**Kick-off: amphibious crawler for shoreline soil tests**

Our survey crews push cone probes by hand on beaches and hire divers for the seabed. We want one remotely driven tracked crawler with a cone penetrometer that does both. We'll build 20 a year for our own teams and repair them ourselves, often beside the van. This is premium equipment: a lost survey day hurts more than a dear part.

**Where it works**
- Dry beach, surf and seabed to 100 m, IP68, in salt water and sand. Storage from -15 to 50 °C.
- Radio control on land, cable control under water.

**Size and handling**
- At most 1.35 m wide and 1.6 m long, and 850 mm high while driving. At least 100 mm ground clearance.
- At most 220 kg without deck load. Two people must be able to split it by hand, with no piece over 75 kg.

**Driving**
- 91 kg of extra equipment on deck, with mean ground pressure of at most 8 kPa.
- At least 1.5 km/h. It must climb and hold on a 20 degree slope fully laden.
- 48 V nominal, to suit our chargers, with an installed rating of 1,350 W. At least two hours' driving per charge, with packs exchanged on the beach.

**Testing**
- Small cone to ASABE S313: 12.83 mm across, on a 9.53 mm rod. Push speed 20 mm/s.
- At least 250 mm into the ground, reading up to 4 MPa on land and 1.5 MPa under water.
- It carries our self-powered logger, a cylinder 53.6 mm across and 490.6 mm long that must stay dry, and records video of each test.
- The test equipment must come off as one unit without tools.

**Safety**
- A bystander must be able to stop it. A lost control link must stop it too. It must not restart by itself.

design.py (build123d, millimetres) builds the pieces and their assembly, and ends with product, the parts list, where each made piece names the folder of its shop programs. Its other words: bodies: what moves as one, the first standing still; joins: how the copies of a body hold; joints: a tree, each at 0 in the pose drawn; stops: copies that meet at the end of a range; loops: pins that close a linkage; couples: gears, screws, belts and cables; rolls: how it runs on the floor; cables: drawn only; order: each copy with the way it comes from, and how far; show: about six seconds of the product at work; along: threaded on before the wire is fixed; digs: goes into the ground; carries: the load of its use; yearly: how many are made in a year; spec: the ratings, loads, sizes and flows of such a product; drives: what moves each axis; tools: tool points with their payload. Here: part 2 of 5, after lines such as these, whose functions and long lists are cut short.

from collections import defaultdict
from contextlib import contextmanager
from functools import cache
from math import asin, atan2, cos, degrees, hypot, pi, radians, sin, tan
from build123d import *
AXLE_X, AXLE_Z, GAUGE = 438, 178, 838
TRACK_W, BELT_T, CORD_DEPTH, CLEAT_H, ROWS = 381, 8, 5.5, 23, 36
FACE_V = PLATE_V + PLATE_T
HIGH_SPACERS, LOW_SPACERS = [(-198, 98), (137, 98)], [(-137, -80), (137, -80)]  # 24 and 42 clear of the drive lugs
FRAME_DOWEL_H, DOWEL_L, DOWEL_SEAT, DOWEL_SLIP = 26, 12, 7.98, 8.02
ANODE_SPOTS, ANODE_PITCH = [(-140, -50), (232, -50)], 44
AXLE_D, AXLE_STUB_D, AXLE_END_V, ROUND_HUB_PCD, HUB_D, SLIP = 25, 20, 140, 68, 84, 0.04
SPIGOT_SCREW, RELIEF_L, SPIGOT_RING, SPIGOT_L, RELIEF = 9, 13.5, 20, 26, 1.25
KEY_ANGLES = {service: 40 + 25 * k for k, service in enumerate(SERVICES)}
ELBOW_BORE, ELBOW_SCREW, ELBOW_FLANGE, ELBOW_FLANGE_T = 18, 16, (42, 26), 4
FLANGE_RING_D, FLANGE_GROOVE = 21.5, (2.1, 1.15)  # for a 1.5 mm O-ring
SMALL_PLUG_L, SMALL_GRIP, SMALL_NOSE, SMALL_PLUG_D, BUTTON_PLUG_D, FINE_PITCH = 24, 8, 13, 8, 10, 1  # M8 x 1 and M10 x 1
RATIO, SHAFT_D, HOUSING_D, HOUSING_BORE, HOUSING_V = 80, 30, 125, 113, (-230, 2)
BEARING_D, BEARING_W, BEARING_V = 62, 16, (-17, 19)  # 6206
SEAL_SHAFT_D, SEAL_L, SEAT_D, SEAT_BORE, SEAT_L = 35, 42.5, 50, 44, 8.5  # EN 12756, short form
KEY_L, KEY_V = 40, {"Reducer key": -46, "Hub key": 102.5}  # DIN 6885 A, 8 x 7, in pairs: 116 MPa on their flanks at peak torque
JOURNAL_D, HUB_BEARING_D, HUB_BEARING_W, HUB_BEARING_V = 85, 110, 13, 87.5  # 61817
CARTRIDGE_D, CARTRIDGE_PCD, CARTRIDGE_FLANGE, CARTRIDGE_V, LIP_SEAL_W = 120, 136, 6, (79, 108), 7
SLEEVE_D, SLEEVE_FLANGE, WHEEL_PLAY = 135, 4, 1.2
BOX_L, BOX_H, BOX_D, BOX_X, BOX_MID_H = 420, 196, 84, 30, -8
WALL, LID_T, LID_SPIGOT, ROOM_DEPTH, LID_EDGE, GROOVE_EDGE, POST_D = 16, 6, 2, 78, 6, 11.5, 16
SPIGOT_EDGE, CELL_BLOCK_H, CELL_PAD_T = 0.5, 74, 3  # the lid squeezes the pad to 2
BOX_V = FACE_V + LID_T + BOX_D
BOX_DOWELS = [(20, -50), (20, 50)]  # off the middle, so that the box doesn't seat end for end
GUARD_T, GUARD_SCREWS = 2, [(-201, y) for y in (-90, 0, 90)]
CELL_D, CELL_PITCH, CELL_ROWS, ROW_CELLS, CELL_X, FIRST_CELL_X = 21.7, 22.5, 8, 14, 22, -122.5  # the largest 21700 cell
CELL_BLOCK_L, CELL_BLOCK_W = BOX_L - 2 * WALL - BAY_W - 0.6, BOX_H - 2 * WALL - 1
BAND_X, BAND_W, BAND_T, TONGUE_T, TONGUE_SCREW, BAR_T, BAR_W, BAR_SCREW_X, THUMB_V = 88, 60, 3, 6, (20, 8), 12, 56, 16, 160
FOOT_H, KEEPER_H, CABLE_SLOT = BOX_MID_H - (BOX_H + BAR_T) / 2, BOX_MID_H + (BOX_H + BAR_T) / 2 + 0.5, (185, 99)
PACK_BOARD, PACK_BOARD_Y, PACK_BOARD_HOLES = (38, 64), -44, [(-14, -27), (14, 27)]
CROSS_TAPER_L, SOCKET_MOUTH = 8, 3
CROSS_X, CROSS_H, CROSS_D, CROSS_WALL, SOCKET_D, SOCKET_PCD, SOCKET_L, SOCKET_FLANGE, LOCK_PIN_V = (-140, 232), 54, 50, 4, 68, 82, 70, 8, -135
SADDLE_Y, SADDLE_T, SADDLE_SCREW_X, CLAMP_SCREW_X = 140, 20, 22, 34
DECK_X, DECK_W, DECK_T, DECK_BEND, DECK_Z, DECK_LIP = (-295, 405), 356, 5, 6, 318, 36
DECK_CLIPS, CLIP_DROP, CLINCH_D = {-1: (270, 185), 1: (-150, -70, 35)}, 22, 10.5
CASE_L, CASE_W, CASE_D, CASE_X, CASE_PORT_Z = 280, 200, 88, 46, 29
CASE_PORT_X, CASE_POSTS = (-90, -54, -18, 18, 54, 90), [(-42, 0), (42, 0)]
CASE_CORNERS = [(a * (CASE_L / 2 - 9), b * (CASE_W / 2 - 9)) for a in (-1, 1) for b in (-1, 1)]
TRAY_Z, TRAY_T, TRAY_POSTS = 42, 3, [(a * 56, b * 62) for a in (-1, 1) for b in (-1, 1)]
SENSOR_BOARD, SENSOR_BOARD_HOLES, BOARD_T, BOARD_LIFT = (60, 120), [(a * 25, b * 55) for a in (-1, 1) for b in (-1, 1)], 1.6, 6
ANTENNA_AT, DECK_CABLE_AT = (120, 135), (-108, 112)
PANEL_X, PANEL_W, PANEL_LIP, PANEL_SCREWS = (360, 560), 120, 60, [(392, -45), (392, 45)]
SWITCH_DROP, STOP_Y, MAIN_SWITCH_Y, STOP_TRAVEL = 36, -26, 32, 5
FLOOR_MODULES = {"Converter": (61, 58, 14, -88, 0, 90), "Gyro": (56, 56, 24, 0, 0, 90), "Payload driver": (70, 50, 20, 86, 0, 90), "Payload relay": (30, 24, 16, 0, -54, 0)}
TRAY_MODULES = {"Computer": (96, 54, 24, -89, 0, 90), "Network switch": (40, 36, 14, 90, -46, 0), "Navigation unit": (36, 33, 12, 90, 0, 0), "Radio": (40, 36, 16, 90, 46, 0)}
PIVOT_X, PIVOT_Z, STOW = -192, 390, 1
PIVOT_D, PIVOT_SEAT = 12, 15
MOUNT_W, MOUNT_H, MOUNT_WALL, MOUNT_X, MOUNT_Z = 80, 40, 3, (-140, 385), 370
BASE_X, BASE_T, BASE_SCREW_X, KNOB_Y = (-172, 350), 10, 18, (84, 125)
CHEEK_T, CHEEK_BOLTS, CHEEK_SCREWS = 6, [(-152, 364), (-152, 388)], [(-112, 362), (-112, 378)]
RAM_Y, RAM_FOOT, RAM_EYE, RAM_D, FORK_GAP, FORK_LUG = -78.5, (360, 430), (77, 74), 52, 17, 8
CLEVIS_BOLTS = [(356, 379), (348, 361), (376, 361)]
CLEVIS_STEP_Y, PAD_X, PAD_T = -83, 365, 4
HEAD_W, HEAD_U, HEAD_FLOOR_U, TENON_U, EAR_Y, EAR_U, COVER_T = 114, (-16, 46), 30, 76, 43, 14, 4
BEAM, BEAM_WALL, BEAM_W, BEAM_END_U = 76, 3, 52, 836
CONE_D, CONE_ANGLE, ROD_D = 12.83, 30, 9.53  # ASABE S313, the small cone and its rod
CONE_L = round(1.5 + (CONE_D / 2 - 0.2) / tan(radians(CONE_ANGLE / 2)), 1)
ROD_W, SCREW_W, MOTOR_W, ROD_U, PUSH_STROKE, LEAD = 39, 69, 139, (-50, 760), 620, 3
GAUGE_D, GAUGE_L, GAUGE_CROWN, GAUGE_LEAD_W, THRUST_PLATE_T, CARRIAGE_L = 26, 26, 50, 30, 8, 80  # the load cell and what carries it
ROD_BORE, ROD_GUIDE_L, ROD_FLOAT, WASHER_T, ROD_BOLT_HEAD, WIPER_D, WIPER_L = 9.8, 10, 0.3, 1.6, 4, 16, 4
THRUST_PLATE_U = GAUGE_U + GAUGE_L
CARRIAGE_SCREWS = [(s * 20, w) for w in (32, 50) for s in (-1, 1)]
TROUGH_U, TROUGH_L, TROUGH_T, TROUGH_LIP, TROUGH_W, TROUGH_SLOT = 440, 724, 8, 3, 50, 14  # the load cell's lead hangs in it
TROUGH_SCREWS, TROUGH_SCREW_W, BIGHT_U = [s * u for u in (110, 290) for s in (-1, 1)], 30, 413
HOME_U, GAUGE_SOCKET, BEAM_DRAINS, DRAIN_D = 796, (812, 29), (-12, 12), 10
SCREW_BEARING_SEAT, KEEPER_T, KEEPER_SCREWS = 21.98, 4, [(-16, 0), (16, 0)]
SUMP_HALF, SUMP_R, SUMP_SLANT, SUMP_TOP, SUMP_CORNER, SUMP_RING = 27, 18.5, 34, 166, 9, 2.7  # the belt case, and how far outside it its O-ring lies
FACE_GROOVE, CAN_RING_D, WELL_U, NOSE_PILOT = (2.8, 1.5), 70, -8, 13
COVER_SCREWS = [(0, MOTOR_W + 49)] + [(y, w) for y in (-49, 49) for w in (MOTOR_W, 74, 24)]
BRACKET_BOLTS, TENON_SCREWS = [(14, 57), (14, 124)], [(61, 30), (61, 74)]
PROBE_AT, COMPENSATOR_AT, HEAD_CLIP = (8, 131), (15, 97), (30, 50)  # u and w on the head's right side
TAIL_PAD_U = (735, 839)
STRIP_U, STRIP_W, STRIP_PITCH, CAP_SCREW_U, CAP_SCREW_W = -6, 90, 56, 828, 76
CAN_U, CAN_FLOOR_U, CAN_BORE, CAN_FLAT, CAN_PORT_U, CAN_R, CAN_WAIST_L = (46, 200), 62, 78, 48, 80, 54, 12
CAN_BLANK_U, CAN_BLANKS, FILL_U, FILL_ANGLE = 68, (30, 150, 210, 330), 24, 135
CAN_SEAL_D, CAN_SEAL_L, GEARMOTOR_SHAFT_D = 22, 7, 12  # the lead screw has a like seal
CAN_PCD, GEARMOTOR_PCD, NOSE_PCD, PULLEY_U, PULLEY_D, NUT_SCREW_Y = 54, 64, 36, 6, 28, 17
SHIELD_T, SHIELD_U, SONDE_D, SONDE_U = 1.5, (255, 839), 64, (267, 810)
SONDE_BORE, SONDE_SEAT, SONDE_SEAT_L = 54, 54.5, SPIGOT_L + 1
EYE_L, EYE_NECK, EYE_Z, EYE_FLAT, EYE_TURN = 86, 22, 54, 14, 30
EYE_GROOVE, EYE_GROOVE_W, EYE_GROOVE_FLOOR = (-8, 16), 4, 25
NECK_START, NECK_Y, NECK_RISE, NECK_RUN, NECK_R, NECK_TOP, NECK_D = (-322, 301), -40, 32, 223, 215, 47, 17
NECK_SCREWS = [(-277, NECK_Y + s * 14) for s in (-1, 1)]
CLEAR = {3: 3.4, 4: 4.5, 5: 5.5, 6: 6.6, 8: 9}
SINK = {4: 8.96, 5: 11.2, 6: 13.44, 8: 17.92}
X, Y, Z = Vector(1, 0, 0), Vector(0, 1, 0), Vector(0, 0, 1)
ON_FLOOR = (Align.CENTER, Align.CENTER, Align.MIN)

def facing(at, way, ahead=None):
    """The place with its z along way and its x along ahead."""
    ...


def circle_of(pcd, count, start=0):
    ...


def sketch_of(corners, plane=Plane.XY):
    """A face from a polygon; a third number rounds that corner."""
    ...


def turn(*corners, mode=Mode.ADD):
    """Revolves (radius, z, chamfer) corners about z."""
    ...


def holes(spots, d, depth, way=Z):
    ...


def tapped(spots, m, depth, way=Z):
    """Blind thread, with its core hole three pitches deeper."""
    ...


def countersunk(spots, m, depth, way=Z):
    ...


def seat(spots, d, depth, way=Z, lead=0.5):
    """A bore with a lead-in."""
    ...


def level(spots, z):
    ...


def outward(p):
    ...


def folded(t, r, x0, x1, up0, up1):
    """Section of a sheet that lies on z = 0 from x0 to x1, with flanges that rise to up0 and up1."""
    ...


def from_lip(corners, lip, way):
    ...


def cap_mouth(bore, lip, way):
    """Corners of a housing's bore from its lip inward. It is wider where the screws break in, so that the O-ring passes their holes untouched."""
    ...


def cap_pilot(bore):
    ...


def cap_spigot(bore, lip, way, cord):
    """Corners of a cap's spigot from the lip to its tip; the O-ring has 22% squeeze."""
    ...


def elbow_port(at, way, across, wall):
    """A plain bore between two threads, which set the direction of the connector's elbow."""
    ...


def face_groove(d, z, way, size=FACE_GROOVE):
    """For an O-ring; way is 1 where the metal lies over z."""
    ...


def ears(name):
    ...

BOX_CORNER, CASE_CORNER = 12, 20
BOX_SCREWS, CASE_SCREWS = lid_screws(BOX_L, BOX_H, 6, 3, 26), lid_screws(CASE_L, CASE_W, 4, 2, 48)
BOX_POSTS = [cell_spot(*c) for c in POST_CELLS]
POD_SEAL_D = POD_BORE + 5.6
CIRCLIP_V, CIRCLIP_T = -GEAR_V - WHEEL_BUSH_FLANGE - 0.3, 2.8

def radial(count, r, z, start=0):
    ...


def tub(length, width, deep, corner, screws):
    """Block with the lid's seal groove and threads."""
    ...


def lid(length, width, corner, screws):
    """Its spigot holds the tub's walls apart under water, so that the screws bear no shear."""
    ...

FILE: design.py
@cache
def make_battery_lid():
    with BuildPart() as cover:
        lid(BOX_L, BOX_H, BOX_CORNER, BOX_SCREWS)
        seat(level(BOX_DOWELS, LID_T), 8.2, 4.5)
        holes([(x - BOX_X, s * (h - BOX_MID_H), LID_T) for x, h in LOW_SPACERS for s in (-1, 1)], 16, 4.8)  # clear the spacers' screws in either pontoon
    return cover.part


@cache
def make_pressure_post():
    """Stands between floor and lid against 10 bar of water."""
    with BuildPart() as post:
        turn((0, 0), (POST_D / 2, 0, 0.3), (POST_D / 2, ROOM_DEPTH - LID_SPIGOT, 0.3), (0, ROOM_DEPTH - LID_SPIGOT))
    return post.part


def cell_tray(z, thick):
    with BuildSketch(Plane.XY.offset(z), mode=Mode.PRIVATE) as tray:
        with Locations((CELL_X, 0)):
            RectangleRounded(CELL_BLOCK_L, CELL_BLOCK_W, BOX_CORNER)
        with Locations(BOX_POSTS):
            Circle(POST_D / 2 + 0.3, mode=Mode.SUBTRACT)
    extrude(tray.sketch, thick)


@cache
def make_cell_pad():
    with BuildPart() as foam:
        cell_tray(0, CELL_PAD_T)
    return foam.part


@cache
def make_battery_guard():
    """Wear angle round the box's front edge."""
    with BuildPart() as guard:
        extrude(folded(GUARD_T, GUARD_T, 0, 19, BOX_D + GUARD_T, 0), BOX_H / 2, both=True)
        holes([(x + BOX_L / 2 + GUARD_T + 0.6, y, GUARD_T) for x, y in GUARD_SCREWS], CLEAR[5], GUARD_T)
    return guard.part


BAND_TOP = KEEPER_H + BAR_T / 2 + BAND_T
BAND_V = BOX_V + TONGUE_T + BAND_T


@cache
def make_battery_band():
    """Hooks into the foot by its tongue, and is screwed to the keeper. x runs down from its top."""
    sill = BAND_TOP - FOOT_H - BAR_T / 2
    with BuildPart() as band:
        extrude(folded(BAND_T, BAND_T, 0, sill - 1, BAND_V - THUMB_V + 12, 0), BAND_W / 2, both=True)
        holes([(sill - TONGUE_SCREW[1], s * TONGUE_SCREW[0], BAND_T) for s in (-1, 1)], CLEAR[5], BAND_T)
        holes([(0, 0, BAND_V - THUMB_V)], CLEAR[6], BAND_T, -X)
    return band.part


@cache
def make_band_tongue():
    with BuildPart() as tongue:
        extrude(sketch_of([(-14, -9, 3), (14, -9, 3), (14, 0), (27, 0, 1), (27, 20, 2), (-27, 20, 2), (-27, 0, 1), (-14, 0)]), TONGUE_T / 2, both=True)
        holes([(s * TONGUE_SCREW[0], TONGUE_SCREW[1], TONGUE_T / 2) for s in (-1, 1)], 5, TONGUE_T)
    return tongue.part


def pad(length, thick):
    with BuildSketch(mode=Mode.PRIVATE) as outline:
        RectangleRounded(24, length, 4)
    extrude(outline.sketch, thick)


@cache
def make_band_pad():
    """Holds the top of the box on its dowels."""
    with BuildPart() as cushion:
        pad(BAND_W - 4, TONGUE_T)
    return cushion.part


def bar(length):
    """Stands out from the outer plate along x."""
    extrude(sketch_of([(0, -BAR_W / 2), (length, -BAR_W / 2, 4), (length, BAR_W / 2, 4), (0, BAR_W / 2)]), BAR_T / 2, both=True)
    tapped([(0, s * BAR_SCREW_X, 0) for s in (-1, 1)], 6, 14, -X)


@cache
def make_battery_foot():
    with BuildPart() as foot:
        bar(TRACK_W / 2 - 0.5 - FACE_V)
        with BuildSketch():
            with Locations((BOX_V + TONGUE_T / 2 - 0.3 - FACE_V, 0)):
                SlotOverall(36, TONGUE_T + 1, rotation=90)
        extrude(amount=BAR_T, both=True, mode=Mode.SUBTRACT)
    return foot.part


@cache
def make_battery_keeper():
    with BuildPart() as keeper:
        bar(THUMB_V + 12 - FACE_V)
        holes([(THUMB_V - FACE_V, 0, BAR_T / 2)], 6, BAR_T)
    return keeper.part


def board(size, spots):
    with BuildSketch(mode=Mode.PRIVATE) as outline:
        RectangleRounded(*size, 2)
        with Locations(spots):
            Circle(1.6, mode=Mode.SUBTRACT)
    extrude(outline.sketch, BOARD_T)


@cache
def make_pack_board():
    with BuildPart() as laminate:
        board(PACK_BOARD, PACK_BOARD_HOLES)
    return laminate.part


# Bay

@cache
def make_tube_socket():
    with BuildPart() as socket:
        turn((CROSS_D / 2 + 0.2, 0, 0.5), (49, 0, 0.5), (49, SOCKET_FLANGE, 0.5), (SOCKET_D / 2, SOCKET_FLANGE), (SOCKET_D / 2, SOCKET_L, 1), (CROSS_D / 2 + 0.2, SOCKET_L, SOCKET_MOUTH))
        holes(level(circle_of(SOCKET_PCD, 4, 45), SOCKET_FLANGE), CLEAR[8], SOCKET_FLANGE)
        for s, d in ((1, 8.2), (-1, 8)):
            holes([(s * SOCKET_D / 2, 0, -LOCK_PIN_V - FACE_V)], d, 12, X * s)
    return socket.part


CROSS_HALF = GAUGE / 2 - FACE_V


@cache
def make_cross_tube():
    """Its tapers find the sockets from 5 aside; when it butts on the inner plates the pins' holes are in line."""
    r, bore = CROSS_D / 2, CROSS_D / 2 - CROSS_WALL
    end = [(bore, CROSS_HALF, 0.3), (r - 2.5, CROSS_HALF), (r, CROSS_HALF - CROSS_TAPER_L)]
    with BuildPart() as tube:
        turn(*end, *from_lip(end, 0, -1)[::-1])
        holes([(r, 0, s * (GAUGE / 2 + LOCK_PIN_V)) for s in (-1, 1)], 8.2, CROSS_D + 1, X)
    return tube.part


SADDLE_TOP, CAP_EAR = DECK_Z - DECK_T - AXLE_Z - CROSS_H, 19


@cache
def make_saddle():
    half = CLAMP_SCREW_X + 8
    with BuildPart() as saddle:
        with BuildSketch():
            add(sketch_of([(-half, 0.5), (half, 0.5), (half, 26, 6), (half - 10, SADDLE_TOP, 2), (10 - half, SADDLE_TOP, 2), (-half, 26, 6)]))
            Circle(CROSS_D / 2, mode=Mode.SUBTRACT)
            with Locations((0, 51)):
                Circle(14, mode=Mode.SUBTRACT)
        extrude(amount=SADDLE_T / 2, both=True)
        tapped([(s * CLAMP_SCREW_X, 0.5, 0) for s in (-1, 1)], 6, 13, -Y)
        tapped([(s * SADDLE_SCREW_X, SADDLE_TOP, 0) for s in (-1, 1)], 6, 13, Y)
    return saddle.part


@cache
def make_saddle_cap():
    half = CLAMP_SCREW_X + 8
    with BuildPart() as cap:
        with BuildSketch():
            add(sketch_of([(-half, -CAP_EAR, 2), (-27, -CAP_EAR, 6.5), (-16, -34, 12), (16, -34, 12), (27, -CAP_EAR, 6.5), (half, -CAP_EAR, 2), (half, -0.5), (-half, -0.5)]))
            Circle(CROSS_D / 2, mode=Mode.SUBTRACT)
        extrude(amount=SADDLE_T / 2, both=True)
        holes([(s * CLAMP_SCREW_X, -CAP_EAR, 0) for s in (-1, 1)], CLEAR[6], CAP_EAR, -Y)
    return cap.part


DECK_SCREWS = [(x + a * SADDLE_SCREW_X, b * SADDLE_Y) for x in CROSS_X for a in (-1, 1) for b in (-1, 1)]
CASE_HANGERS = [(CASE_X + x, y) for x, y in CASE_CORNERS]
KNOBS = [(x - BASE_SCREW_X, s * y) for x, y in zip(BASE_X, KNOB_Y) for s in (-1, 1)]
GLAND_AT = (BASE_X[0] - BASE_SCREW_X, KNOB_Y[1])
LASHINGS = [(x, s * 155) for x in (-250, 282) for s in (-1, 1)]  # clear of saddles, knobs and the mast's leads


@cache
def make_deck():
    """Lies on its top face: its x runs across the vehicle, its y along it."""
    top = lambda spots: [(y, x, 0) for x, y in spots]
    with BuildPart() as deck:
        extrude(Pos(0, sum(DECK_X) / 2) * folded(DECK_T, DECK_BEND, -DECK_W / 2, DECK_W / 2, DECK_LIP, DECK_LIP), (DECK_X[1] - DECK_X[0]) / 2, both=True)
        countersunk(top(DECK_SCREWS + CASE_HANGERS + NECK_SCREWS), 6, DECK_T, -Z)
        holes(top(KNOBS + LASHINGS), CLINCH_D, DECK_T, -Z)
        holes(top([ANTENNA_AT]), 12.5, DECK_T, -Z)
        holes(top(PANEL_SCREWS), CLEAR[8], DECK_T, -Z)
        holes(top([GLAND_AT] + [(DECK_CABLE_AT[0], s * DECK_CABLE_AT[1]) for s in (-1, 1)]), 30, DECK_T, -Z)  # a plug passes
        for s, xs in DECK_CLIPS.items():
            holes([(s * DECK_W / 2, x, CLIP_DROP) for x in xs], 4, DECK_T, X * s)
        holes(top([(PIVOT_X - ROD_W, 0)]), 44, DECK_T, -Z)
    return deck.part


@cache
def make_switch_panel():
    """Brings the stop button and the main switch out to the rear, clear of tracks and payload. It lies on its top face."""
    with BuildPart() as panel:
        extrude(folded(DECK_T, DECK_BEND, *PANEL_X, 0, PANEL_LIP), PANEL_W / 2, both=True)
        holes(level(PANEL_SCREWS, DECK_T), CLEAR[8], DECK_T)
        holes([(PANEL_X[1], -y, SWITCH_DROP) for y in (STOP_Y, MAIN_SWITCH_Y)], 16.5, DECK_T, X)
    return panel.part


@cache
def make_electronics_tub():
    floor = CASE_D - ROOM_DEPTH
    with BuildPart() as case:
        tub(CASE_L, CASE_W, CASE_D, CASE_CORNER, CASE_SCREWS)
        with BuildSketch(Plane.XY.offset(floor)):
            RectangleRounded(CASE_L - 2 * WALL, CASE_W - 2 * WALL, CASE_CORNER)
        extrude(amount=CASE_D, mode=Mode.SUBTRACT)
        tapped(level(CASE_CORNERS, CASE_D), 6, 16)
        tapped(level([p for name in FLOOR_MODULES for p in ears(name)] + TRAY_POSTS, floor), 3, 6)
        for s in (-1, 1):
            holes([(x, s * CASE_W / 2, CASE_PORT_Z) for x in CASE_PORT_X], 16, WALL, Y * s)
            holes([(s * CASE_L / 2, 0, CASE_PORT_Z)], 16, WALL, X * s)
    return case.part


@cache
def make_electronics_lid():
    with BuildPart() as cover:
        lid(CASE_L, CASE_W, CASE_CORNER, CASE_SCREWS)
        holes(level(CASE_CORNERS, LID_T), CLEAR[6], LID_T)
    return cover.part


@cache
def make_electronics_tray():
    with BuildPart() as tray:
        with BuildSketch():
            RectangleRounded(CASE_L - 2 * WALL - 6, 136, 12)
        extrude(amount=TRAY_T)
        holes(level(CASE_POSTS, TRAY_T), POST_D + 1, TRAY_T)
        holes(level(TRAY_POSTS, TRAY_T), CLEAR[3], TRAY_T)
        holes(level([p for name in TRAY_MODULES for p in ears(name)] + SENSOR_BOARD_HOLES, TRAY_T), 3, TRAY_T)
    return tray.part


@cache
def make_sensor_board():
    with BuildPart() as laminate:
        board(SENSOR_BOARD, SENSOR_BOARD_HOLES)
    return laminate.part


# Payload mount. Its side profiles lie in x and y, with y up and z across the vehicle toward the left.

BASE_TOP = DECK_Z + BASE_T
PIN_HALF = HEAD_W / 2 - 0.2
FORK_IN, FORK_OUT = -RAM_Y - FORK_GAP / 2, -RAM_Y + FORK_GAP / 2


@cache
def make_base_plate():
    """The gland slides into its open slot with the leads already in it."""
    with BuildPart() as plate:
        with BuildSketch():
            RectangleRounded(64, 2 * KNOB_Y[1] + 36, 7)
            with Locations((-BASE_SCREW_X, KNOB_Y[1])):
                Rectangle(12.5, 20, align=(Align.CENTER, Align.MIN), mode=Mode.SUBTRACT)
        extrude(amount=BASE_T)
        countersunk([(s * BASE_SCREW_X, 0, 0) for s in (-1, 1)], 8, BASE_T, -Z)
        for y, d in zip(KNOB_Y, (CLEAR[8], 12.5)):
            holes([(-BASE_SCREW_X, s * y, BASE_T) for s in (-1, 1)], d, BASE_T)
    return plate.part


@cache
def make_pedestal():
    """Its origin is the mast's pivot."""
    sole, rear = BASE_TOP - PIVOT_Z, MOUNT_X[0] - PIVOT_X
    with BuildPart() as pedestal:
        extrude(sketch_of([(-12, sole), (rear, sole), (rear, 10, 2), (-12, 10, 11)]), MOUNT_W / 2, both=True)
        holes([(0, 0, MOUNT_W / 2)], PIVOT_SEAT, MOUNT_W)
        tapped([(BASE_X[0] + s * BASE_SCREW_X - PIVOT_X, sole, 0) for s in (-1, 1)], 8, 17, -Y)
        for s in (-1, 1):
            tapped([(x - PIVOT_X, z - PIVOT_Z, s * MOUNT_W / 2) for x, z in CHEEK_BOLTS], 8, 16, Z * s)
    return pedestal.part


@cache
def make_pivot_bush():
    """Its flange is captive between pedestal and ear."""
    bore, r, flange = PIVOT_D / 2 + 0.08, PIVOT_SEAT / 2 + 0.04, EAR_Y - MOUNT_W / 2 - 0.2
    with BuildPart() as bush:
        turn((bore, -14, 0.3), (r, -14, 0.5), (r, 0), (9, 0), (9, flange), (bore, flange, 0.3))
    return bush.part


@cache
def make_pivot_pin():
    r, half = (PIVOT_D - SLIP) / 2, PIN_HALF
    with BuildPart() as pin:
        turn((0, -half), (r, -half, 0.5), (r, half, 0.5), (0, half))
        for way in (Z, -Z):
            tapped([way * half], 6, 12, way)
    return pin.part


@cache
def make_mount_cheek():
    with BuildPart() as cheek:
        extrude(sketch_of([(-26, -17, 3), (48, -17, 3), (48, 28, 22), (-26, 28, 3)]), CHEEK_T / 2, both=True)
        for spots, m in ((CHEEK_BOLTS, 8), (CHEEK_SCREWS, 5)):
            holes([(x - MOUNT_X[0], z - MOUNT_Z, CHEEK_T / 2) for x, z in spots], CLEAR[m], CHEEK_T)
    return cheek.part


def box_section(width, high, wall, plane=Plane.XY):
    with BuildSketch(plane) as section:
        RectangleRounded(width, high, wall)
        Rectangle(width - 2 * wall, high - 2 * wall, mode=Mode.SUBTRACT)
    return section.sketch


@cache
def make_mount_rail():
    """Runs along x, in the vehicle's own directions."""
    with BuildPart() as rail:
        extrude(box_section(MOUNT_W, MOUNT_H, MOUNT_WALL, Plane.YZ.offset(MOUNT_X[0])), MOUNT_X[1] - MOUNT_X[0])
        for s in (-1, 1):
            holes([(x, s * MOUNT_W / 2, z - MOUNT_Z) for x, z in CHEEK_SCREWS], CLEAR[5], MOUNT_WALL, Y * s)
        holes([(x, -MOUNT_W / 2, z - MOUNT_Z) for x, z in CLEVIS_BOLTS], CLEAR[8], MOUNT_WALL, -Y)
        holes([(BASE_X[1] + s * BASE_SCREW_X, 0, -MOUNT_H / 2) for s in (-1, 1)], CLEAR[8], MOUNT_WALL, -Z)
    return rail.part


PLUG_W, PLUG_Z = MOUNT_W - 2 * MOUNT_WALL - 0.3, MOUNT_Z - MOUNT_H / 2 + MOUNT_WALL


def rail_filler(length):
    with BuildSketch(mode=Mode.PRIVATE) as outline:
        RectangleRounded(length, PLUG_W, 3)
    extrude(outline.sketch, MOUNT_H - 2 * MOUNT_WALL - 0.3)


@cache
def make_rail_plug():
    with BuildPart() as plug:
        rail_filler(2 * (MOUNT_X[1] - BASE_X[1]))
        tapped([(s * BASE_SCREW_X, 0, 0) for s in (-1, 1)], 8, 17, -Z)
        tapped([(x - BASE_X[1], -PLUG_W / 2, z - PLUG_Z) for x, z in CLEVIS_BOLTS], 8, 16, -Y)
    return plug.part


@cache
def make_cheek_plug():
    with BuildPart() as plug:
        rail_filler(24)
        for s in (-1, 1):
            tapped([(0, s * PLUG_W / 2, z - PLUG_Z) for _, z in CHEEK_SCREWS], 5, 13, Y * s)
    return plug.part


@cache
def make_rail_post():
    high = MOUNT_Z - MOUNT_H / 2 - BASE_TOP
    with BuildPart() as post:
        with BuildSketch():
            RectangleRounded(60, 60, 5)
        extrude(amount=high)
        holes([(s * BASE_SCREW_X, 0, high) for s in (-1, 1)], CLEAR[8], high)
    return post.part


@cache
def make_rest_pad():
    with BuildPart() as cushion:
        pad(60, PAD_T)
    return cushion.part


@cache
def make_foot_clevis():
    """Holds the actuator's rear eye; its origin is that pin, on the vehicle's middle plane."""
    sole, step, out = MOUNT_Z - MOUNT_H / 2 - RAM_FOOT[1], -37, FORK_OUT + FORK_LUG
    with BuildPart() as clevis:
        extrude(sketch_of([(-20, sole), (24, sole), (24, -10, 20), (10, 18, 10), (-11, 18, 8), (-11, step + 10, 9), (-20, step + 10)], Plane.XY.offset(MOUNT_W / 2)), out - MOUNT_W / 2)
        with Locations((0, step, -CLEVIS_STEP_Y)):
            Box(60, 60, 20, align=(Align.CENTER, Align.MAX, Align.MIN), mode=Mode.SUBTRACT)
        with Locations((0, step + 10, -RAM_Y)):
            Box(60, 60, FORK_GAP, align=(Align.CENTER, Align.MIN, Align.CENTER), mode=Mode.SUBTRACT)
        holes([(0, 0, out)], 10.1, FORK_LUG)
        tapped([(0, 0, FORK_IN)], 8, 15)
        holes([(x - RAM_FOOT[0], z - RAM_FOOT[1], -CLEVIS_STEP_Y) for x, z in CLEVIS_BOLTS], CLEAR[8], -CLEVIS_STEP_Y)
    return clevis.part


@cache
def make_tilt_bracket():
    """Takes the actuator's rod; x is u and y is w."""
    (u, w), side, out = RAM_EYE, HEAD_W / 2, FORK_OUT + FORK_LUG
    with BuildPart() as bracket:
        extrude(sketch_of([(4, 46, 4), (50, 46), (u + 14, w - 12, 8), (u + 14, w + 8, 8), (48, 118, 4), (34, 118, 9), (28, 135, 4), (4, 135, 4)], Plane.XY.offset(side)), out - side)
        with Locations((34, 90, side + 8)):
            Box(40, 120, 40, align=(Align.MAX, Align.CENTER, Align.MIN), mode=Mode.SUBTRACT)
        with Locations((u - 22, 90, -RAM_Y)):
            Box(60, 120, FORK_GAP, align=(Align.MIN, Align.CENTER, Align.CENTER), mode=Mode.SUBTRACT)
        holes([(u, w, out)], 10.1, FORK_LUG)
        holes([(u, w, FORK_IN)], 8, FORK_IN - side)
        holes(level(BRACKET_BOLTS, side + 8), CLEAR[8], 8)
    return bracket.part


# Mast: x runs across toward the right, y is w, z is u.

BEAM_SOLE, BEAM_ROOM = BEAM_W - BEAM / 2, BEAM - 2 * BEAM_WALL
TROUGH_X = BEAM_ROOM / 2 - TROUGH_T
HANGING_X = (TROUGH_X + TROUGH_LIP + BEAM_ROOM / 2) / 2

NOSE_SCREWS = circle_of(NOSE_PCD, 3, -90)


def head_outline(z):
    with BuildSketch(Plane.XY.offset(z)) as outline:
        with Locations((0, MOTOR_W)):
            Circle(HEAD_W / 2)
            Rectangle(HEAD_W, MOTOR_W - BEAM_SOLE, align=(Align.CENTER, Align.MAX))
    return outline.sketch


def about(w, spots):
    return [(x, w + y) for x, y in spots]


def round_can(r, u, angles):
    return [(r * cos(radians(a)), r * sin(radians(a)), u) for a in angles]


def sump_outline(grow=0):
    """The belt case, or a line that lies grow outside it. Its slants pass inside the nose bush's screws."""
    r, half, corner = SUMP_R + grow, SUMP_HALF + grow, SUMP_CORNER + grow
    apex = SCREW_W - r / cos(radians(SUMP_SLANT))
    side = [(half, apex + half * tan(radians(SUMP_SLANT)), corner), (half, SUMP_TOP + grow, corner)]
    return sketch_of([(0, apex, r), *side, *[(-c[0], *c[1:]) for c in side[::-1]]])


def on_head(at):
    """A point of the head's right side."""
    return HEAD_W / 2, at[1], at[0]


FILL_WAY = Vector(cos(radians(FILL_ANGLE)), sin(radians(FILL_ANGLE)))
FILL_AT = Vector(0, MOTOR_W, FILL_U) + FILL_WAY * HEAD_W / 2


@cache
def make_head():
    """Joins pivot, beam and motor can. Belt and thrust bearings run in its sealed case, in oil at the sea's pressure; the rod passes outside that, in a well that drains."""
    (front, rear), half = HEAD_U, HEAD_W / 2
    with BuildPart() as head:
        extrude(head_outline(front), rear - front)
        with BuildSketch(Plane.XY.offset(front)):
            Rectangle(HEAD_W, 2 * BEAM_SOLE)
            with Locations((0, BEAM_SOLE)):
                RectangleRounded(2 * EAR_Y, 60, 5.5, align=(Align.CENTER, Align.MAX), mode=Mode.SUBTRACT)
        extrude(amount=EAR_U - front)
        with BuildSketch(Plane.XY.offset(rear)):
            with Locations((0, BEAM_W)):
                RectangleRounded(BEAM_ROOM - 0.3, BEAM_ROOM - 0.3, 2)
        extrude(amount=TENON_U - rear)
        extrude(Pos(0, 0, front) * sump_outline(), HEAD_FLOOR_U - front, dir=Z, mode=Mode.SUBTRACT)
        with BuildSketch(Plane.XY.offset(front)):
            add(sump_outline(SUMP_RING + FACE_GROOVE[0] / 2))
            add(sump_outline(SUMP_RING - FACE_GROOVE[0] / 2), mode=Mode.SUBTRACT)
        extrude(amount=FACE_GROOVE[1], dir=Z, mode=Mode.SUBTRACT)
        seat([(0, MOTOR_W, rear)], 40, rear - HEAD_FLOOR_U)
        holes([(0, ROD_W, TENON_U)], 17, TENON_U - WELL_U)
        holes([(0, ROD_W, WELL_U)], 12, WELL_U - front)
        holes([(half, ROD_W, WELL_U + DRAIN_D / 2 + 0.5)], DRAIN_D, half, X)  # drains the well, and takes a hose to rinse it
        holes([(0, SCREW_W, TENON_U)], 17, TENON_U - HEAD_FLOOR_U)
        seat([(0, SCREW_W, TENON_U)], CAN_SEAL_D, CAN_SEAL_L)
        seat([(0, SCREW_W, HEAD_FLOOR_U)], SCREW_BEARING_SEAT, 14, -Z)  # two 708 bearings, back to back
        tapped(level(about(SCREW_W, KEEPER_SCREWS), HEAD_FLOOR_U), 4, 10, -Z)
        holes(level(about(MOTOR_W, circle_of(CAN_PCD, 4, 45)), rear), CLEAR[5], rear - HEAD_FLOOR_U)
        tapped(level(COVER_SCREWS, front), 5, 10, -Z)
        tapped([(-half, w, u) for u, w in BRACKET_BOLTS], 8, 14, -X)
        tapped([(-half, STRIP_W + s * STRIP_PITCH / 2, STRIP_U) for s in (-1, 1)], 4, 10, -X)
        tapped(level(about(ROD_W, NOSE_SCREWS), front), 4, 11.5, -Z)
        tapped([on_head(PROBE_AT)], 8, 14, X)
        tapped([on_head(HEAD_CLIP)], 4, 10, X)
        holes([on_head(COMPENSATOR_AT)], 16, half - SUMP_HALF, X)
        holes([FILL_AT], 5, 25, FILL_WAY)  # fills and bleeds the case
        for s in (-1, 1):
            holes([(s * half, 0, 0)], PIVOT_D, half - EAR_Y, X * s)
            tapped([(s * (BEAM_ROOM / 2 - 0.15), w, u) for u, w in TENON_SCREWS], 5, 11, X * s)
    return head.part


@cache
def make_bearing_keeper():
    """Bears the lead screw's thrust while the cone is drawn out."""
    with BuildPart() as keeper:
        with BuildSketch():
            Circle(SUMP_R - 1)
            SlotCenterToCenter(2 * KEEPER_SCREWS[1][0], 13)
        extrude(amount=KEEPER_T)
        holes([(0, 0, KEEPER_T)], 18.5, KEEPER_T)
        countersunk(level(KEEPER_SCREWS, KEEPER_T), 4, KEEPER_T)
    return keeper.part


@cache
def make_head_cover():
    with BuildPart() as cover:
        extrude(head_outline(0), COVER_T)
        holes(level(COVER_SCREWS, COVER_T), CLEAR[5], COVER_T)
        holes([(0, ROD_W, COVER_T)], NOSE_PILOT, COVER_T)
        holes(level(about(ROD_W, NOSE_SCREWS), COVER_T), CLEAR[4], COVER_T)
    return cover.part


@cache
def make_nose_bush():
    """Guides the rod, and holds its wiper. z points forward."""
    bore, pilot = ROD_BORE / 2, NOSE_PILOT / 2 - 0.1
    with BuildPart() as bush:
        turn((bore, 0.5 - COVER_T, 0.3), (pilot, 0.5 - COVER_T, 0.3), (pilot, 0), (24, 0), (24, 16, 1.5), (WIPER_D / 2, 16, 0.5), (WIPER_D / 2, 16 - WIPER_L), (bore, 16 - WIPER_L))
        countersunk(level(NOSE_SCREWS, 16), 4, 16)
    return bush.part


@cache
def make_beam():
    with BuildPart() as beam:
        extrude(box_section(BEAM, BEAM, BEAM_WALL, Plane.XY.offset(HEAD_U[1])), BEAM_END_U - HEAD_U[1])
        for s in (-1, 1):
            holes([(s * BEAM / 2, w - BEAM_W, u) for u, w in TENON_SCREWS + [(CAP_SCREW_U, CAP_SCREW_W)]], CLEAR[5], BEAM_WALL, X * s)
        holes([(BEAM / 2, -TROUGH_SCREW_W, TROUGH_U + u) for u in TROUGH_SCREWS], CLEAR[4], BEAM_WALL, X)
        countersunk([(BEAM / 2, TROUGH_SCREW_W, TROUGH_U + u) for u in TROUGH_SCREWS], 4, BEAM_WALL, X)
        holes([(BEAM / 2, 0, HOME_U)], 8, BEAM_WALL, X)
        holes([(BEAM / 2, GAUGE_SOCKET[1] - BEAM_W, GAUGE_SOCKET[0])], 8.2, BEAM_WALL, X)
        holes([(x, -BEAM / 2, TENON_U + DRAIN_D / 2) for x in BEAM_DRAINS], DRAIN_D, BEAM_WALL, -Y)  # lowest with the mast upright
    return beam.part


@cache
def make_trough_rail():
    """Two of them wall off a flat trough along the beam's right side, and leave a slot for the thrust plate's tab. x is along the beam, z toward its wall."""
    edge, inside, back = TROUGH_SLOT / 2, TROUGH_W / 2, BEAM_ROOM / 2 - 0.3
    with BuildPart() as rail:
        extrude(sketch_of([(edge, 0), (back, 0), (back, TROUGH_T), (inside, TROUGH_T), (inside, TROUGH_LIP), (edge, TROUGH_LIP)], Plane.YZ), TROUGH_L / 2, both=True)
        holes([(u, TROUGH_SCREW_W, TROUGH_T) for u in TROUGH_SCREWS], 4, TROUGH_T)
    return rail.part


@cache
def make_tail_pad():
    with BuildPart() as cushion:
        with BuildSketch():
            RectangleRounded(BEAM_ROOM, TAIL_PAD_U[1] - TAIL_PAD_U[0], 4)
        extrude(amount=PAD_T)
    return cushion.part


@cache
def make_beam_cap():
    """Closes the beam, drains it and is the lead screw's far bearing."""
    with BuildPart() as cap:
        with BuildSketch():
            RectangleRounded(BEAM_ROOM - 0.3, BEAM_ROOM - 0.3, 3)
        extrude(amount=-16)
        seat([(0, SCREW_W - BEAM_W, -16)], 8.2, 16, -Z)
        holes([(0, -24, 0)], 10, 16)
        for s in (-1, 1):
            tapped([(s * (BEAM_ROOM / 2 - 0.15), CAP_SCREW_W - BEAM_W, CAP_SCREW_U - BEAM_END_U)], 5, 13, X * s)
    return cap.part


SHIELD_HALF = BEAM / 2 + SHIELD_T + 0.1


@cache
def make_beam_shield():
    """Channel over the beam that the sonde lies on. It lies on its top face; y is u."""
    with BuildPart() as shield:
        extrude(Pos(0, sum(SHIELD_U) / 2) * folded(SHIELD_T, SHIELD_T, -SHIELD_HALF, SHIELD_HALF, 26, 26), (SHIELD_U[1] - SHIELD_U[0]) / 2, both=True)
        for s in (-1, 1):
            holes([(s * SHIELD_HALF, CAP_SCREW_U, BEAM_W + BEAM / 2 + SHIELD_T - CAP_SCREW_W)], CLEAR[5], SHIELD_T, X * s)
    return shield.part


def carriage_outline(play):
    """Runs between the beam's walls and the trough rails; its cut corner passes the water."""
    half, right = (BEAM_ROOM - play) / 2, TROUGH_X - play / 2
    return sketch_of([(right, BEAM_W - half, 4), (right, BEAM_W + half, 4), (-half, BEAM_W + half, 4), (-half, BEAM_W - half + 17, 4), (-14, BEAM_W - half, 4)])


@cache
def make_carriage():
    """Guides the thrust plate. Its short bore takes the rod's side load and lets the rod tilt, and the floor over it draws the rod back, so the load cell is only pushed."""
    room = THRUST_PLATE_U - ROD_U[1] + ROD_FLOAT
    with BuildPart() as carriage:
        extrude(carriage_outline(0.5), CARRIAGE_L, dir=Z)
        seat([(0, SCREW_W, CARRIAGE_L)], 22.5, CARRIAGE_L)
        holes([(0, ROD_W, CARRIAGE_L)], GAUGE_D + 2, room)
        holes([(0, ROD_W, CARRIAGE_L)], ROD_BORE, CARRIAGE_L)
        holes([(0, ROD_W, 0)], 14, CARRIAGE_L - room - ROD_GUIDE_L, -Z)
        tapped(level(CARRIAGE_SCREWS, CARRIAGE_L), 5, 14)
    return carriage.part


@cache
def make_thrust_plate():
    """Carries the push from the lead nut to the load cell. Its tab holds the cell's lead in the trough, and is the home switch's target; the lead is laid into both notches from the side."""
    with BuildPart() as plate:
        with BuildSketch():
            add(carriage_outline(2))
            with Locations((BEAM_ROOM / 2 - 1, BEAM_W)):
                RectangleRounded(2 * TROUGH_T, TROUGH_SLOT - 2, 1, align=(Align.MAX, Align.CENTER))
            with Locations((HANGING_X + 2, BEAM_W)):
                SlotCenterToCenter(4, 3, mode=Mode.SUBTRACT)
            with Locations((0, GAUGE_LEAD_W - 8)):
                SlotCenterToCenter(16, 5, rotation=90, mode=Mode.SUBTRACT)
        extrude(amount=THRUST_PLATE_T, dir=Z)
        for spots, d in (([(0, SCREW_W)], 22.5), ([(0, ROD_W)], CLEAR[6]), (CARRIAGE_SCREWS, CLEAR[5]), ([(s * NUT_SCREW_Y, SCREW_W) for s in (-1, 1)], 5)):
            holes(level(spots, THRUST_PLATE_T), d, THRUST_PLATE_T)
    return plate.part


@cache
def make_push_rod():
    with BuildPart() as rod:
        turn((0, ROD_U[0]), (ROD_D / 2, ROD_U[0], 0.3), (ROD_D / 2, ROD_U[1], 0.3), (0, ROD_U[1]))
        for u, way in zip(ROD_U, (-Z, Z)):
            tapped([(0, 0, u)], 6, 12, way)
    return rod.part


@cache
def make_cone():
    """1.3 cm2, and wider than the rod so that the soil doesn't drag on it. z points forward."""
    with BuildPart() as cone:
        turn((0, -10), (3, -10, 0.6), (3, -2), (2.3, -2), (2.3, 0), (CONE_D / 2, 0), (CONE_D / 2, 1.5), (0.2, CONE_L), (0, CONE_L))
    return cone.part


CAN_SCREW_U = CAN_U[1] - SPIGOT_SCREW


@cache
def make_motor_can():
    """One bore takes the shaft seal and the gearmotor's pilot."""
    (u0, u1), bore, waist = CAN_U, CAN_SEAL_D / 2, CAN_U[0] + CAN_WAIST_L
    with BuildPart() as can:
        turn((bore, u0 - 6, 0.5), (19.97, u0 - 6, 0.5), (19.97, u0), (45, u0, 1), (45, waist), (CAN_R, waist, 1), (CAN_R, u0 + 50, 3), (45, u0 + 50), (45, u1 - 28), (CAN_FLAT, u1 - 28), (CAN_FLAT, u1, 1),
             *cap_mouth(CAN_BORE, u1, -1), (CAN_BORE / 2, CAN_FLOOR_U), (bore, CAN_FLOOR_U, 0.5))
        with Locations([(0, s * (CAN_FLAT + 10), u0) for s in (-1, 1)]):
            Box(80, 20, 50, align=ON_FLOOR, mode=Mode.SUBTRACT)
        elbow_port((0, CAN_FLAT, CAN_PORT_U), Y, X, 11)
        face_groove(CAN_RING_D, u0, 1)  # keeps the head's oil in
        tapped(level(circle_of(CAN_PCD, 4, 45), u0), 5, 10.5, -Z)
        tapped(level(circle_of(GEARMOTOR_PCD, 4), CAN_FLOOR_U), 4, 8.5)
        tapped(round_can(CAN_R, CAN_BLANK_U, CAN_BLANKS), 3, 7.5, outward)  # for lead clips; screws blank them
        countersunk(radial(4, CAN_FLAT - 0.3, CAN_SCREW_U, 45), 4, 10, outward)
    return can.part


@cache
def make_can_cap():
    lip = CAN_U[1]
    with BuildPart() as cap:
        turn((0, lip - 6), (24, lip - 6), (24, lip - SPIGOT_L, 1), *cap_spigot(CAN_BORE, lip, -1, 2)[::-1], (CAN_FLAT, lip), (CAN_FLAT, lip + 6, 2), (0, lip + 6))
        tapped(radial(4, cap_pilot(CAN_BORE), CAN_SCREW_U, 45), 4, 10, outward)
    return cap.part


@cache
def make_sonde_tube():
    """Bored at both ends for the O-rings."""
    bore = lambda u, s: [*cap_mouth(SONDE_SEAT, u, s), (SONDE_SEAT / 2, u + s * SONDE_SEAT_L), (SONDE_BORE / 2, u + s * (SONDE_SEAT_L + 0.5))]
    with BuildPart() as tube:
        turn((SONDE_D / 2, SONDE_U[0], 0.5), (SONDE_D / 2, SONDE_U[1], 0.5), *bore(SONDE_U[1], -1), *bore(SONDE_U[0], 1)[::-1])
        countersunk([p for u in (SONDE_U[0] + SPIGOT_SCREW, SONDE_U[1] - SPIGOT_SCREW) for p in radial(3, SONDE_D / 2 - 0.5, u, 30)], 4, 5, outward)
    return tube.part


def sonde_plug(start, *nose):
    turn((0, -SPIGOT_L), *cap_spigot(SONDE_SEAT, 0, -1, 3)[::-1], *nose)
    tapped(radial(3, cap_pilot(SONDE_SEAT), -SPIGOT_SCREW, start), 4, 10, outward)


@cache
def make_sonde_cap():
    with BuildPart() as cap:
        sonde_plug(30, (SONDE_D / 2, 0), (SONDE_D / 2, 12, 3), (0, 12))
        holes([(0, 0, 12)], 16, 12 + SPIGOT_L)
    return cap.part


@cache
def make_sonde_eye():
    r = SONDE_D / 2 - 1
    with BuildPart() as eye:
        sonde_plug(30 - EYE_TURN, (r, 0), (r, EYE_L), (0, EYE_L))
        fillet(eye.edges().filter_by(GeomType.CIRCLE).sort_by(Axis.Z)[-1], 25)
        with Locations((0, EYE_FLAT, EYE_NECK)):
            Box(SONDE_D, r, EYE_L, align=(Align.CENTER, Align.MIN, Align.MIN), mode=Mode.SUBTRACT)
        holes([(0, EYE_FLAT, EYE_Z)], 22, SONDE_D, Y)
        with BuildSketch(Plane.YZ.offset(-EYE_GROOVE_FLOOR)):
            with Locations((EYE_GROOVE[0], EYE_GROOVE[1] + EYE_L / 2)):
                SlotOverall(EYE_L, EYE_GROOVE_W, rotation=90)
        extrude(amount=-r, mode=Mode.SUBTRACT)
    return eye.part


@cache
def make_neck_foot():
    """Under the deck's front edge; its origin is the gooseneck's root, y is up."""
    top, rear, lean = DECK_Z - DECK_T - NECK_START[1], NECK_SCREWS[0][0] + 12 - NECK_START[0], tan(radians(NECK_RISE))
    with BuildPart() as foot:
        extrude(sketch_of([(-14 * lean, -14), (rear, -14, 4), (rear, top), (top * lean, top)]), 22, both=True)
        tapped([(0, 0, 0)], 8, 14, Vector(-cos(radians(NECK_RISE)), sin(radians(NECK_RISE))))
        tapped([(x - NECK_START[0], top, NECK_Y - y) for x, y in NECK_SCREWS], 6, 13, Y)
    return foot.part


# Standard parts

def shank(m, length):
    return [(0, -length), (m / 2, -length, min(0.12 * m, 0.6))]


def socket(flats, top, deep):
    with BuildSketch(Plane.XY.offset(top), mode=Mode.PRIVATE) as hexagon:
        RegularPolygon(flats / 2, 6, major_radius=False)
    extrude(hexagon.sketch, -deep, mode=Mode.SUBTRACT)


def hexagon(flats, z0, z1):
    with BuildSketch(Plane.XY.offset(z0), mode=Mode.PRIVATE) as section:
        RegularPolygon(flats / 2, 6, major_radius=False)
    extrude(section.sketch, z1 - z0)


@cache
def make_cap_screw(m, length):
    d, key = {3: (5.5, 2.5), 4: (7, 3), 5: (8.5, 4), 6: (10, 5), 8: (13, 6)}[m]
    with BuildPart() as screw:
        turn(*shank(m, length), (m / 2, 0), (d / 2, 0), (d / 2, m, m / 10), (0, m))
        socket(key, m, 0.55 * m)
    return screw.part


@cache
def make_button_screw(m, length):
    d, key = {3: (5.7, 2), 4: (7.6, 2.5), 5: (9.5, 3), 6: (10.5, 4), 8: (14, 5)}[m]
    high = 0.55 * m
    with BuildPart() as screw:
        turn(*shank(m, length), (m / 2, 0), (d / 2, 0), (d / 2, 0.15 * high), (0.45 * d, 0.4 * high), (0.62 * key, high), (0, high))
        socket(key, high, 0.6 * high)
    return screw.part


@cache
def make_sunk_screw(m, length):
    with BuildPart() as screw:
        turn(*shank(m, length), (m / 2, (m - SINK[m]) / 2), (SINK[m] / 2, 0), (0, 0))
        socket({4: 2.5, 5: 3, 6: 4, 8: 5}[m], 0, 0.44 * m)
    return screw.part


@cache
def make_hex_screw(m, length):
    with BuildPart() as screw:
        turn(*shank(m, length), (m / 2, 0), (0, 0))
        hexagon({6: 10, 8: 13}[m], 0, {6: ROD_BOLT_HEAD, 8: 5.3}[m])
    return screw.part


def thin_nut(m, flats):
    with BuildPart() as nut:
        hexagon(flats, 0, m / 2)
        holes([(0, 0, m / 2)], m, m / 2)
    return nut.part


@cache
def make_socket_nut():
    return thin_nut(8, 13)


@cache
def make_small_panel_nut():
    return thin_nut(12, 18)


@cache
def make_large_panel_nut():
    return thin_nut(16, 24)


@cache
def make_clinch_nut():
    with BuildPart() as nut:
        turn((4, -2.2), (5.2, -2.2), (5.2, -1), (CLINCH_D / 2 + 0.04, -0.8), (CLINCH_D / 2 + 0.04, 0), (6.35, 0), (6.35, 5.5, 0.5), (4, 5.5))  # the knurled ring bites into the sheet
    return nut.part


@cache
def make_lock_nut():
    with BuildPart() as nut:
        hexagon(13, 0, 6.8)
        turn((0, 6.8), (6.1, 6.8), (5.2, 9.2), (0, 9.2))
        holes([(0, 0, 9.2)], 8, 9.2)
    return nut.part


@cache
def make_shoulder_screw():
    with BuildPart() as screw:
        turn(*shank(8, 38), (4, -25), (4.98, -25), (4.98, 0), (8, 0), (8, 7, 0.8), (0, 7))
        socket(5, 7, 4)
    return screw.part


def plain_ring(bore, outside, thick):
    with BuildPart() as part:
        turn((bore / 2, 0), (outside / 2, 0), (outside / 2, thick), (bore / 2, thick))
    return part.part


@cache
def make_pivot_washer():
    return plain_ring(6.4, 18, WASHER_T)


@cache
def make_pulley_washer():
    return plain_ring(4.3, 12, 1)


@cache
def make_dowel():
    with BuildPart() as pin:
        turn((0, 0), (4, 0, 0.8), (4, DOWEL_L, 0.8), (0, DOWEL_L))
    return pin.part


def fluted(d, z0, z1, count):
    with BuildSketch(Plane.XY.offset(z0), mode=Mode.PRIVATE) as grip:
        Circle(d / 2)
        with PolarLocations(0.56 * d, count):
            Circle(0.11 * d, mode=Mode.SUBTRACT)
    extrude(grip.sketch, z1 - z0)


@cache
def make_thumb_screw():
    with BuildPart() as screw:
        turn(*shank(6, 12), (3, 0), (6, 0), (6, 4), (0, 4))
        fluted(22, 4, 10, 8)
    return screw.part


@cache
def make_hand_knob():
    with BuildPart() as knob:
        turn(*shank(8, 20), (4, 0), (10, 0), (10, 16), (0, 16))
        fluted(42, 16, 38, 8)
    return knob.part


@cache
def make_lashing_eye():
    """Its ring stands lengthwise, in line with the load's pull on a slope."""
    with BuildPart() as eye:
        turn(*shank(8, 13), (4, 0), (10, 0), (10, 6), (0, 6))
        with BuildSketch(Plane.XZ, mode=Mode.PRIVATE) as loop:
            with Locations((0, 18.5)):
                Circle(17.5)
                Circle(10, mode=Mode.SUBTRACT)
        extrude(loop.sketch, 4, both=True)
    return eye.part


@cache
def make_lock_pin():
    with BuildPart() as pin:
        turn((0, -75), (1.5, -75), (4, -70), (4, 0), (8, 0), (8, 12), (0, 12))  # its point draws the holes into line
        fluted(32, 12, 24, 8)
    return pin.part


@cache
def make_key():
    with BuildPart() as part:
        with BuildSketch():
            SlotOverall(KEY_L, 8)
        extrude(amount=7)
    return part.part


def circlip(groove, outside, thick):
    with BuildPart() as clip:
        turn((groove / 2, 0), (outside / 2, 0), (outside / 2, thick), (groove / 2, thick))
        Box(outside, outside / 12, thick, align=(Align.MIN, Align.CENTER, Align.MIN), mode=Mode.SUBTRACT)
    return clip.part


@cache
def make_shaft_circlip():
    return circlip(28.6, 36, 1.5)


@cache
def make_disc_circlip():
    return circlip(SLEEVE_D - 4, SLEEVE_D + 10, CIRCLIP_T)


@cache
def make_output_bearing_inner():
    return plain_ring(SHAFT_D, 40, BEARING_W)


@cache
def make_output_bearing_outer():
    return plain_ring(40.1, BEARING_D, BEARING_W)


@cache
def make_screw_bearing_inner():
    return plain_ring(8, 12.5, 7)


@cache
def make_screw_bearing_outer():
    return plain_ring(12.6, 22, 7)


@cache
def make_hub_bearing_inner():
    return plain_ring(JOURNAL_D, 93.2, HUB_BEARING_W)


@cache
def make_hub_bearing_outer():
    return plain_ring(93.3, HUB_BEARING_D, HUB_BEARING_W)


@cache
def make_hub_seal():
    """Its back is hollow, and meets only the bearing's outer ring."""
    bore, r = JOURNAL_D / 2 - 0.04, HUB_BEARING_D / 2 + 0.12
    with BuildPart() as seal:
        turn((bore, 1), (r - 4, 1), (r - 4, 0), (r, 0), (r, LIP_SEAL_W), (bore, LIP_SEAL_W))
    return seal.part


@cache
def make_seal_cup():
    return plain_ring(SEAT_BORE + 2, SEAT_D + 0.6, SEAT_L)


@cache
def make_seal_seat():
    return plain_ring(SEAL_SHAFT_D + 2, SEAT_BORE + 2, SEAT_L)


@cache
def make_seal_face():
    """Face ring, bellows and spring at their working length."""
    bore, length = SEAL_SHAFT_D / 2 - 0.04, SEAL_L - SEAT_L
    with BuildPart() as seal:
        turn((bore + 1, 0), (22, 0), (22, 3), (24.5, 3), (24.5, 12), (23, 12), (23, length - 3), (24.5, length - 3), (24.5, length), (bore, length), (bore, length - 12), (bore + 1, length - 12))
    return seal.part


@cache
def make_can_shaft_seal():
    return plain_ring(GEARMOTOR_SHAFT_D, CAN_SEAL_D + 0.25, CAN_SEAL_L)


@cache
def make_rod_wiper():
    with BuildPart() as wiper:
        turn((ROD_BORE / 2, 0), (WIPER_D / 2 + 0.1, 0), (WIPER_D / 2 + 0.1, WIPER_L - 1), (ROD_D / 2 + 0.5, WIPER_L), (ROD_D / 2, WIPER_L), (ROD_D / 2, WIPER_L - 1))
    return wiper.part


def o_ring(bore, cord):
    with BuildPart() as part:
        Torus((bore + cord) / 2, cord / 2)
    return part.part


def piston_ring(bore, cord):
    return o_ring(bore - 1.78 * cord, cord)


@cache
def make_housing_o_ring():
    return piston_ring(HOUSING_BORE, 3)


@cache
def make_can_o_ring():
    return piston_ring(CAN_BORE, 2)


@cache
def make_sonde_o_ring():
    return piston_ring(SONDE_SEAT, 3)


@cache
def make_pod_o_ring():
    return o_ring(POD_SEAL_D - 2, 2)


@cache
def make_can_face_o_ring():
    return o_ring(CAN_RING_D - 2, 2)


@cache
def make_flange_o_ring():
    return o_ring(FLANGE_RING_D - 1.5, 1.5)


def laid_ring(path):
    with BuildPart() as part:
        with BuildSketch(Plane(path @ 0, z_dir=path % 0)):
            Circle(1)
        sweep(path=path)
    return part.part


def lid_ring(length, width, corner):
    with BuildSketch() as line:
        RectangleRounded(length - 2 * GROOVE_EDGE, width - 2 * GROOVE_EDGE, corner + WALL - GROOVE_EDGE)
    return laid_ring(line.wire())


@cache
def make_head_o_ring():
    return laid_ring(sump_outline(SUMP_RING).wire())


@cache
def make_battery_o_ring():
    return lid_ring(BOX_L, BOX_H, BOX_CORNER)


@cache
def make_electronics_o_ring():
    return lid_ring(CASE_L, CASE_W, CASE_CORNER)


def spacer(high):
    with BuildPart() as part:
        turn(*shank(3, 5), (1.5, 0), (0, 0))
        hexagon(5.5, 0, high)
        holes([(0, 0, high)], 3, min(high - 0.6, 8))
    return part.part


@cache
def make_board_spacer():
    return spacer(BOARD_LIFT)


@cache
def make_tray_spacer():
    return spacer(TRAY_Z - CASE_D + ROOM_DEPTH)


@cache
def make_anode():
    with BuildPart() as anode:
        with BuildSketch():
            SlotOverall(ANODE_PITCH + 26, 26)
        extrude(amount=10)
        holes([(s * ANODE_PITCH / 2, 0, 10) for s in (-1, 1)], CLEAR[5], 10)
    return anode.part


@cache
def make_strip_anode():
    with BuildPart() as anode:
        Box(86, 18, 4, align=ON_FLOOR)
        countersunk([(s * STRIP_PITCH / 2, 0, 4) for s in (-1, 1)], 4, 4)
    return anode.part


# Bought units

PORT_THREAD, ELBOW_SPIGOT, PLUG_END, POWER_ELBOW, CAN_ELBOW = 19, 17, 58, (24, 19), (34, 12)
ELBOW_SECTION, CAN_HEEL = (22, 14, 6), 24
PROBE_REACH, CAN_SPIGOT, PLUG_SEAT = 12, 12, SMALL_NOSE - SMALL_GRIP


def port_thread(length=PORT_THREAD):
    return [(0, -length), (8, -length, 0.8), (8, 0)]


def plug_keys(service, z, play=0, mode=Mode.ADD):
    """The wide key that all have, and the narrow one of the service."""
    for angle, wide in ((0, 3), (KEY_ANGLES[service], 2)):
        with Locations(Rot(0, 0, angle) * Pos(7, 0, z)):
            Box(4 + play, wide + play, 22 - z, align=ON_FLOOR, mode=mode)


@cache
def make_bulkhead_connector(service):
    with BuildPart() as body:
        turn(*port_thread(), (8, 22, 0.5), (0, 22))
        hexagon(21, 0, 8)
        plug_keys(service, 14)
    return body.part


@cache
def make_cable_plug(service):
    with BuildPart() as plug:
        turn((0, 8), (8, 8), (8, 42), (6, PLUG_END), (0, PLUG_END))
        fluted(26, 8, 36, 8)
        holes([(0, 0, 8)], 16, 14, -Z)
        plug_keys(service, 8, 0.2, Mode.SUBTRACT)
    return plug.part


def small_socket(d, z0, z1):
    """Threaded nose with its tip at z1, and a keyway."""
    turn((0, z0), (d / 2, z0), (d / 2, z1, 0.5), (0, z1))
    with Locations((d / 2, 0, z1)):
        Box(3, 1.6, 2 * SMALL_GRIP - 4, mode=Mode.SUBTRACT)


@cache
def make_small_plug(d):
    with BuildPart() as plug:
        turn((d / 2, 0, 0.3), (d / 2 + 1.5, 0), (d / 2 + 1.5, 16), (d / 2 - 1, SMALL_PLUG_L), (0, SMALL_PLUG_L), (0, SMALL_GRIP), (d / 2, SMALL_GRIP))
        with Locations((d / 2, 0, SMALL_GRIP)):
            Box(2.6, 1.4, 2 * SMALL_GRIP - 5)  # key
    return plug.part


@cache
def make_stop_body():
    with BuildPart() as body:
        turn(*port_thread(), (15, 0), (15, 20, 1), (5.05, 20), (5.05, 14), (10, 14), (10, 9 - STOP_TRAVEL), (0, 9 - STOP_TRAVEL))
        small_socket(BUTTON_PLUG_D, -PORT_THREAD, -PORT_THREAD - SMALL_GRIP)
    return body.part


@cache
def make_stop_button():
    """A blow latches it in; a pull frees it."""
    with BuildPart() as button:
        turn((0, 9), (9.9, 9), (9.9, 14), (5, 14), (5, 26), (20, 26), (20, 38), (0, 38))
        fillet(button.edges().filter_by(GeomType.CIRCLE).sort_by(Axis.Z)[-1], 8)
    return button.part


@cache
def make_main_switch_body():
    with BuildPart() as body:
        turn(*port_thread(), (14, 0), (14, 16, 1), (4.05, 16), (4.05, 10), (9, 10), (9, 4), (0, 4))
        small_socket(SMALL_PLUG_D, -PORT_THREAD, -PORT_THREAD - SMALL_GRIP)
    return body.part


@cache
def make_main_switch_knob():
    """Off and on by turns, with a detent at each quarter."""
    with BuildPart() as knob:
        turn((0, 4.1), (8.9, 4.1), (8.9, 9.9), (4, 9.9), (4, 16.5), (14, 16.5), (14, 20, 1), (0, 20))
        with BuildSketch(Plane.XY.offset(20)):
            SlotOverall(34, 9, rotation=90)
        extrude(amount=12)
    return knob.part


def port_flange(spigot, high):
    """Two screws draw it down on its O-ring, whichever way it points."""
    r = ELBOW_BORE / 2 - 0.1
    turn((0, -spigot), (r, -spigot, 0.8), (r, 0), (8, 0), (8, high), (0, high))
    with BuildSketch(mode=Mode.PRIVATE) as flange:
        SlotOverall(*ELBOW_FLANGE, rotation=90)
    extrude(flange.sketch, ELBOW_FLANGE_T)
    face_groove(FLANGE_RING_D, 0, 1, FLANGE_GROOVE)
    holes([(0, s * ELBOW_SCREW, ELBOW_FLANGE_T) for s in (-1, 1)], CLEAR[4], ELBOW_FLANGE_T)


def elbow(reach, high, spigot, heel=14, sleeve=0):
    """Right-angle bulkhead with its plug mated; the lead leaves along x."""
    with BuildPart() as part:
        port_flange(spigot, high)
        with BuildSketch(Plane.YZ.offset(-heel)):
            with Locations((0, high)):
                RectangleRounded(*ELBOW_SECTION)
        extrude(amount=reach + heel)
        if sleeve:
            with Locations(facing((reach - sleeve, 0, high), X)):
                Cylinder(11.5, sleeve, align=ON_FLOOR)
    return part.part


@cache
def make_power_connector():
    return elbow(*POWER_ELBOW, ELBOW_SPIGOT)


@cache
def make_can_connector():
    return elbow(*CAN_ELBOW, CAN_SPIGOT, CAN_HEEL, 20)


@cache
def make_test_flange():
    with BuildPart() as flange:
        port_flange(11, 7)
        socket(5, 7, 4)
    return flange.part


@cache
def make_vent_plug():
    with BuildPart() as plug:
        turn(*port_thread(11), (11, 0), (11, 5, 1), (0, 5))
        socket(8, 5, 5)
    return plug.part


@cache
def make_relief_valve():
    with BuildPart() as valve:
        turn(*port_thread(11), (9.5, 0), (9.5, 15, 1), (0, 15))
        hexagon(21, 0, 6)
        holes([(0, 0, -11)], 9, 23, -Z)
        holes(radial(4, 9.5, 9.5), 4, 6, outward)  # outlets; its poppet and spring are left out
    return valve.part
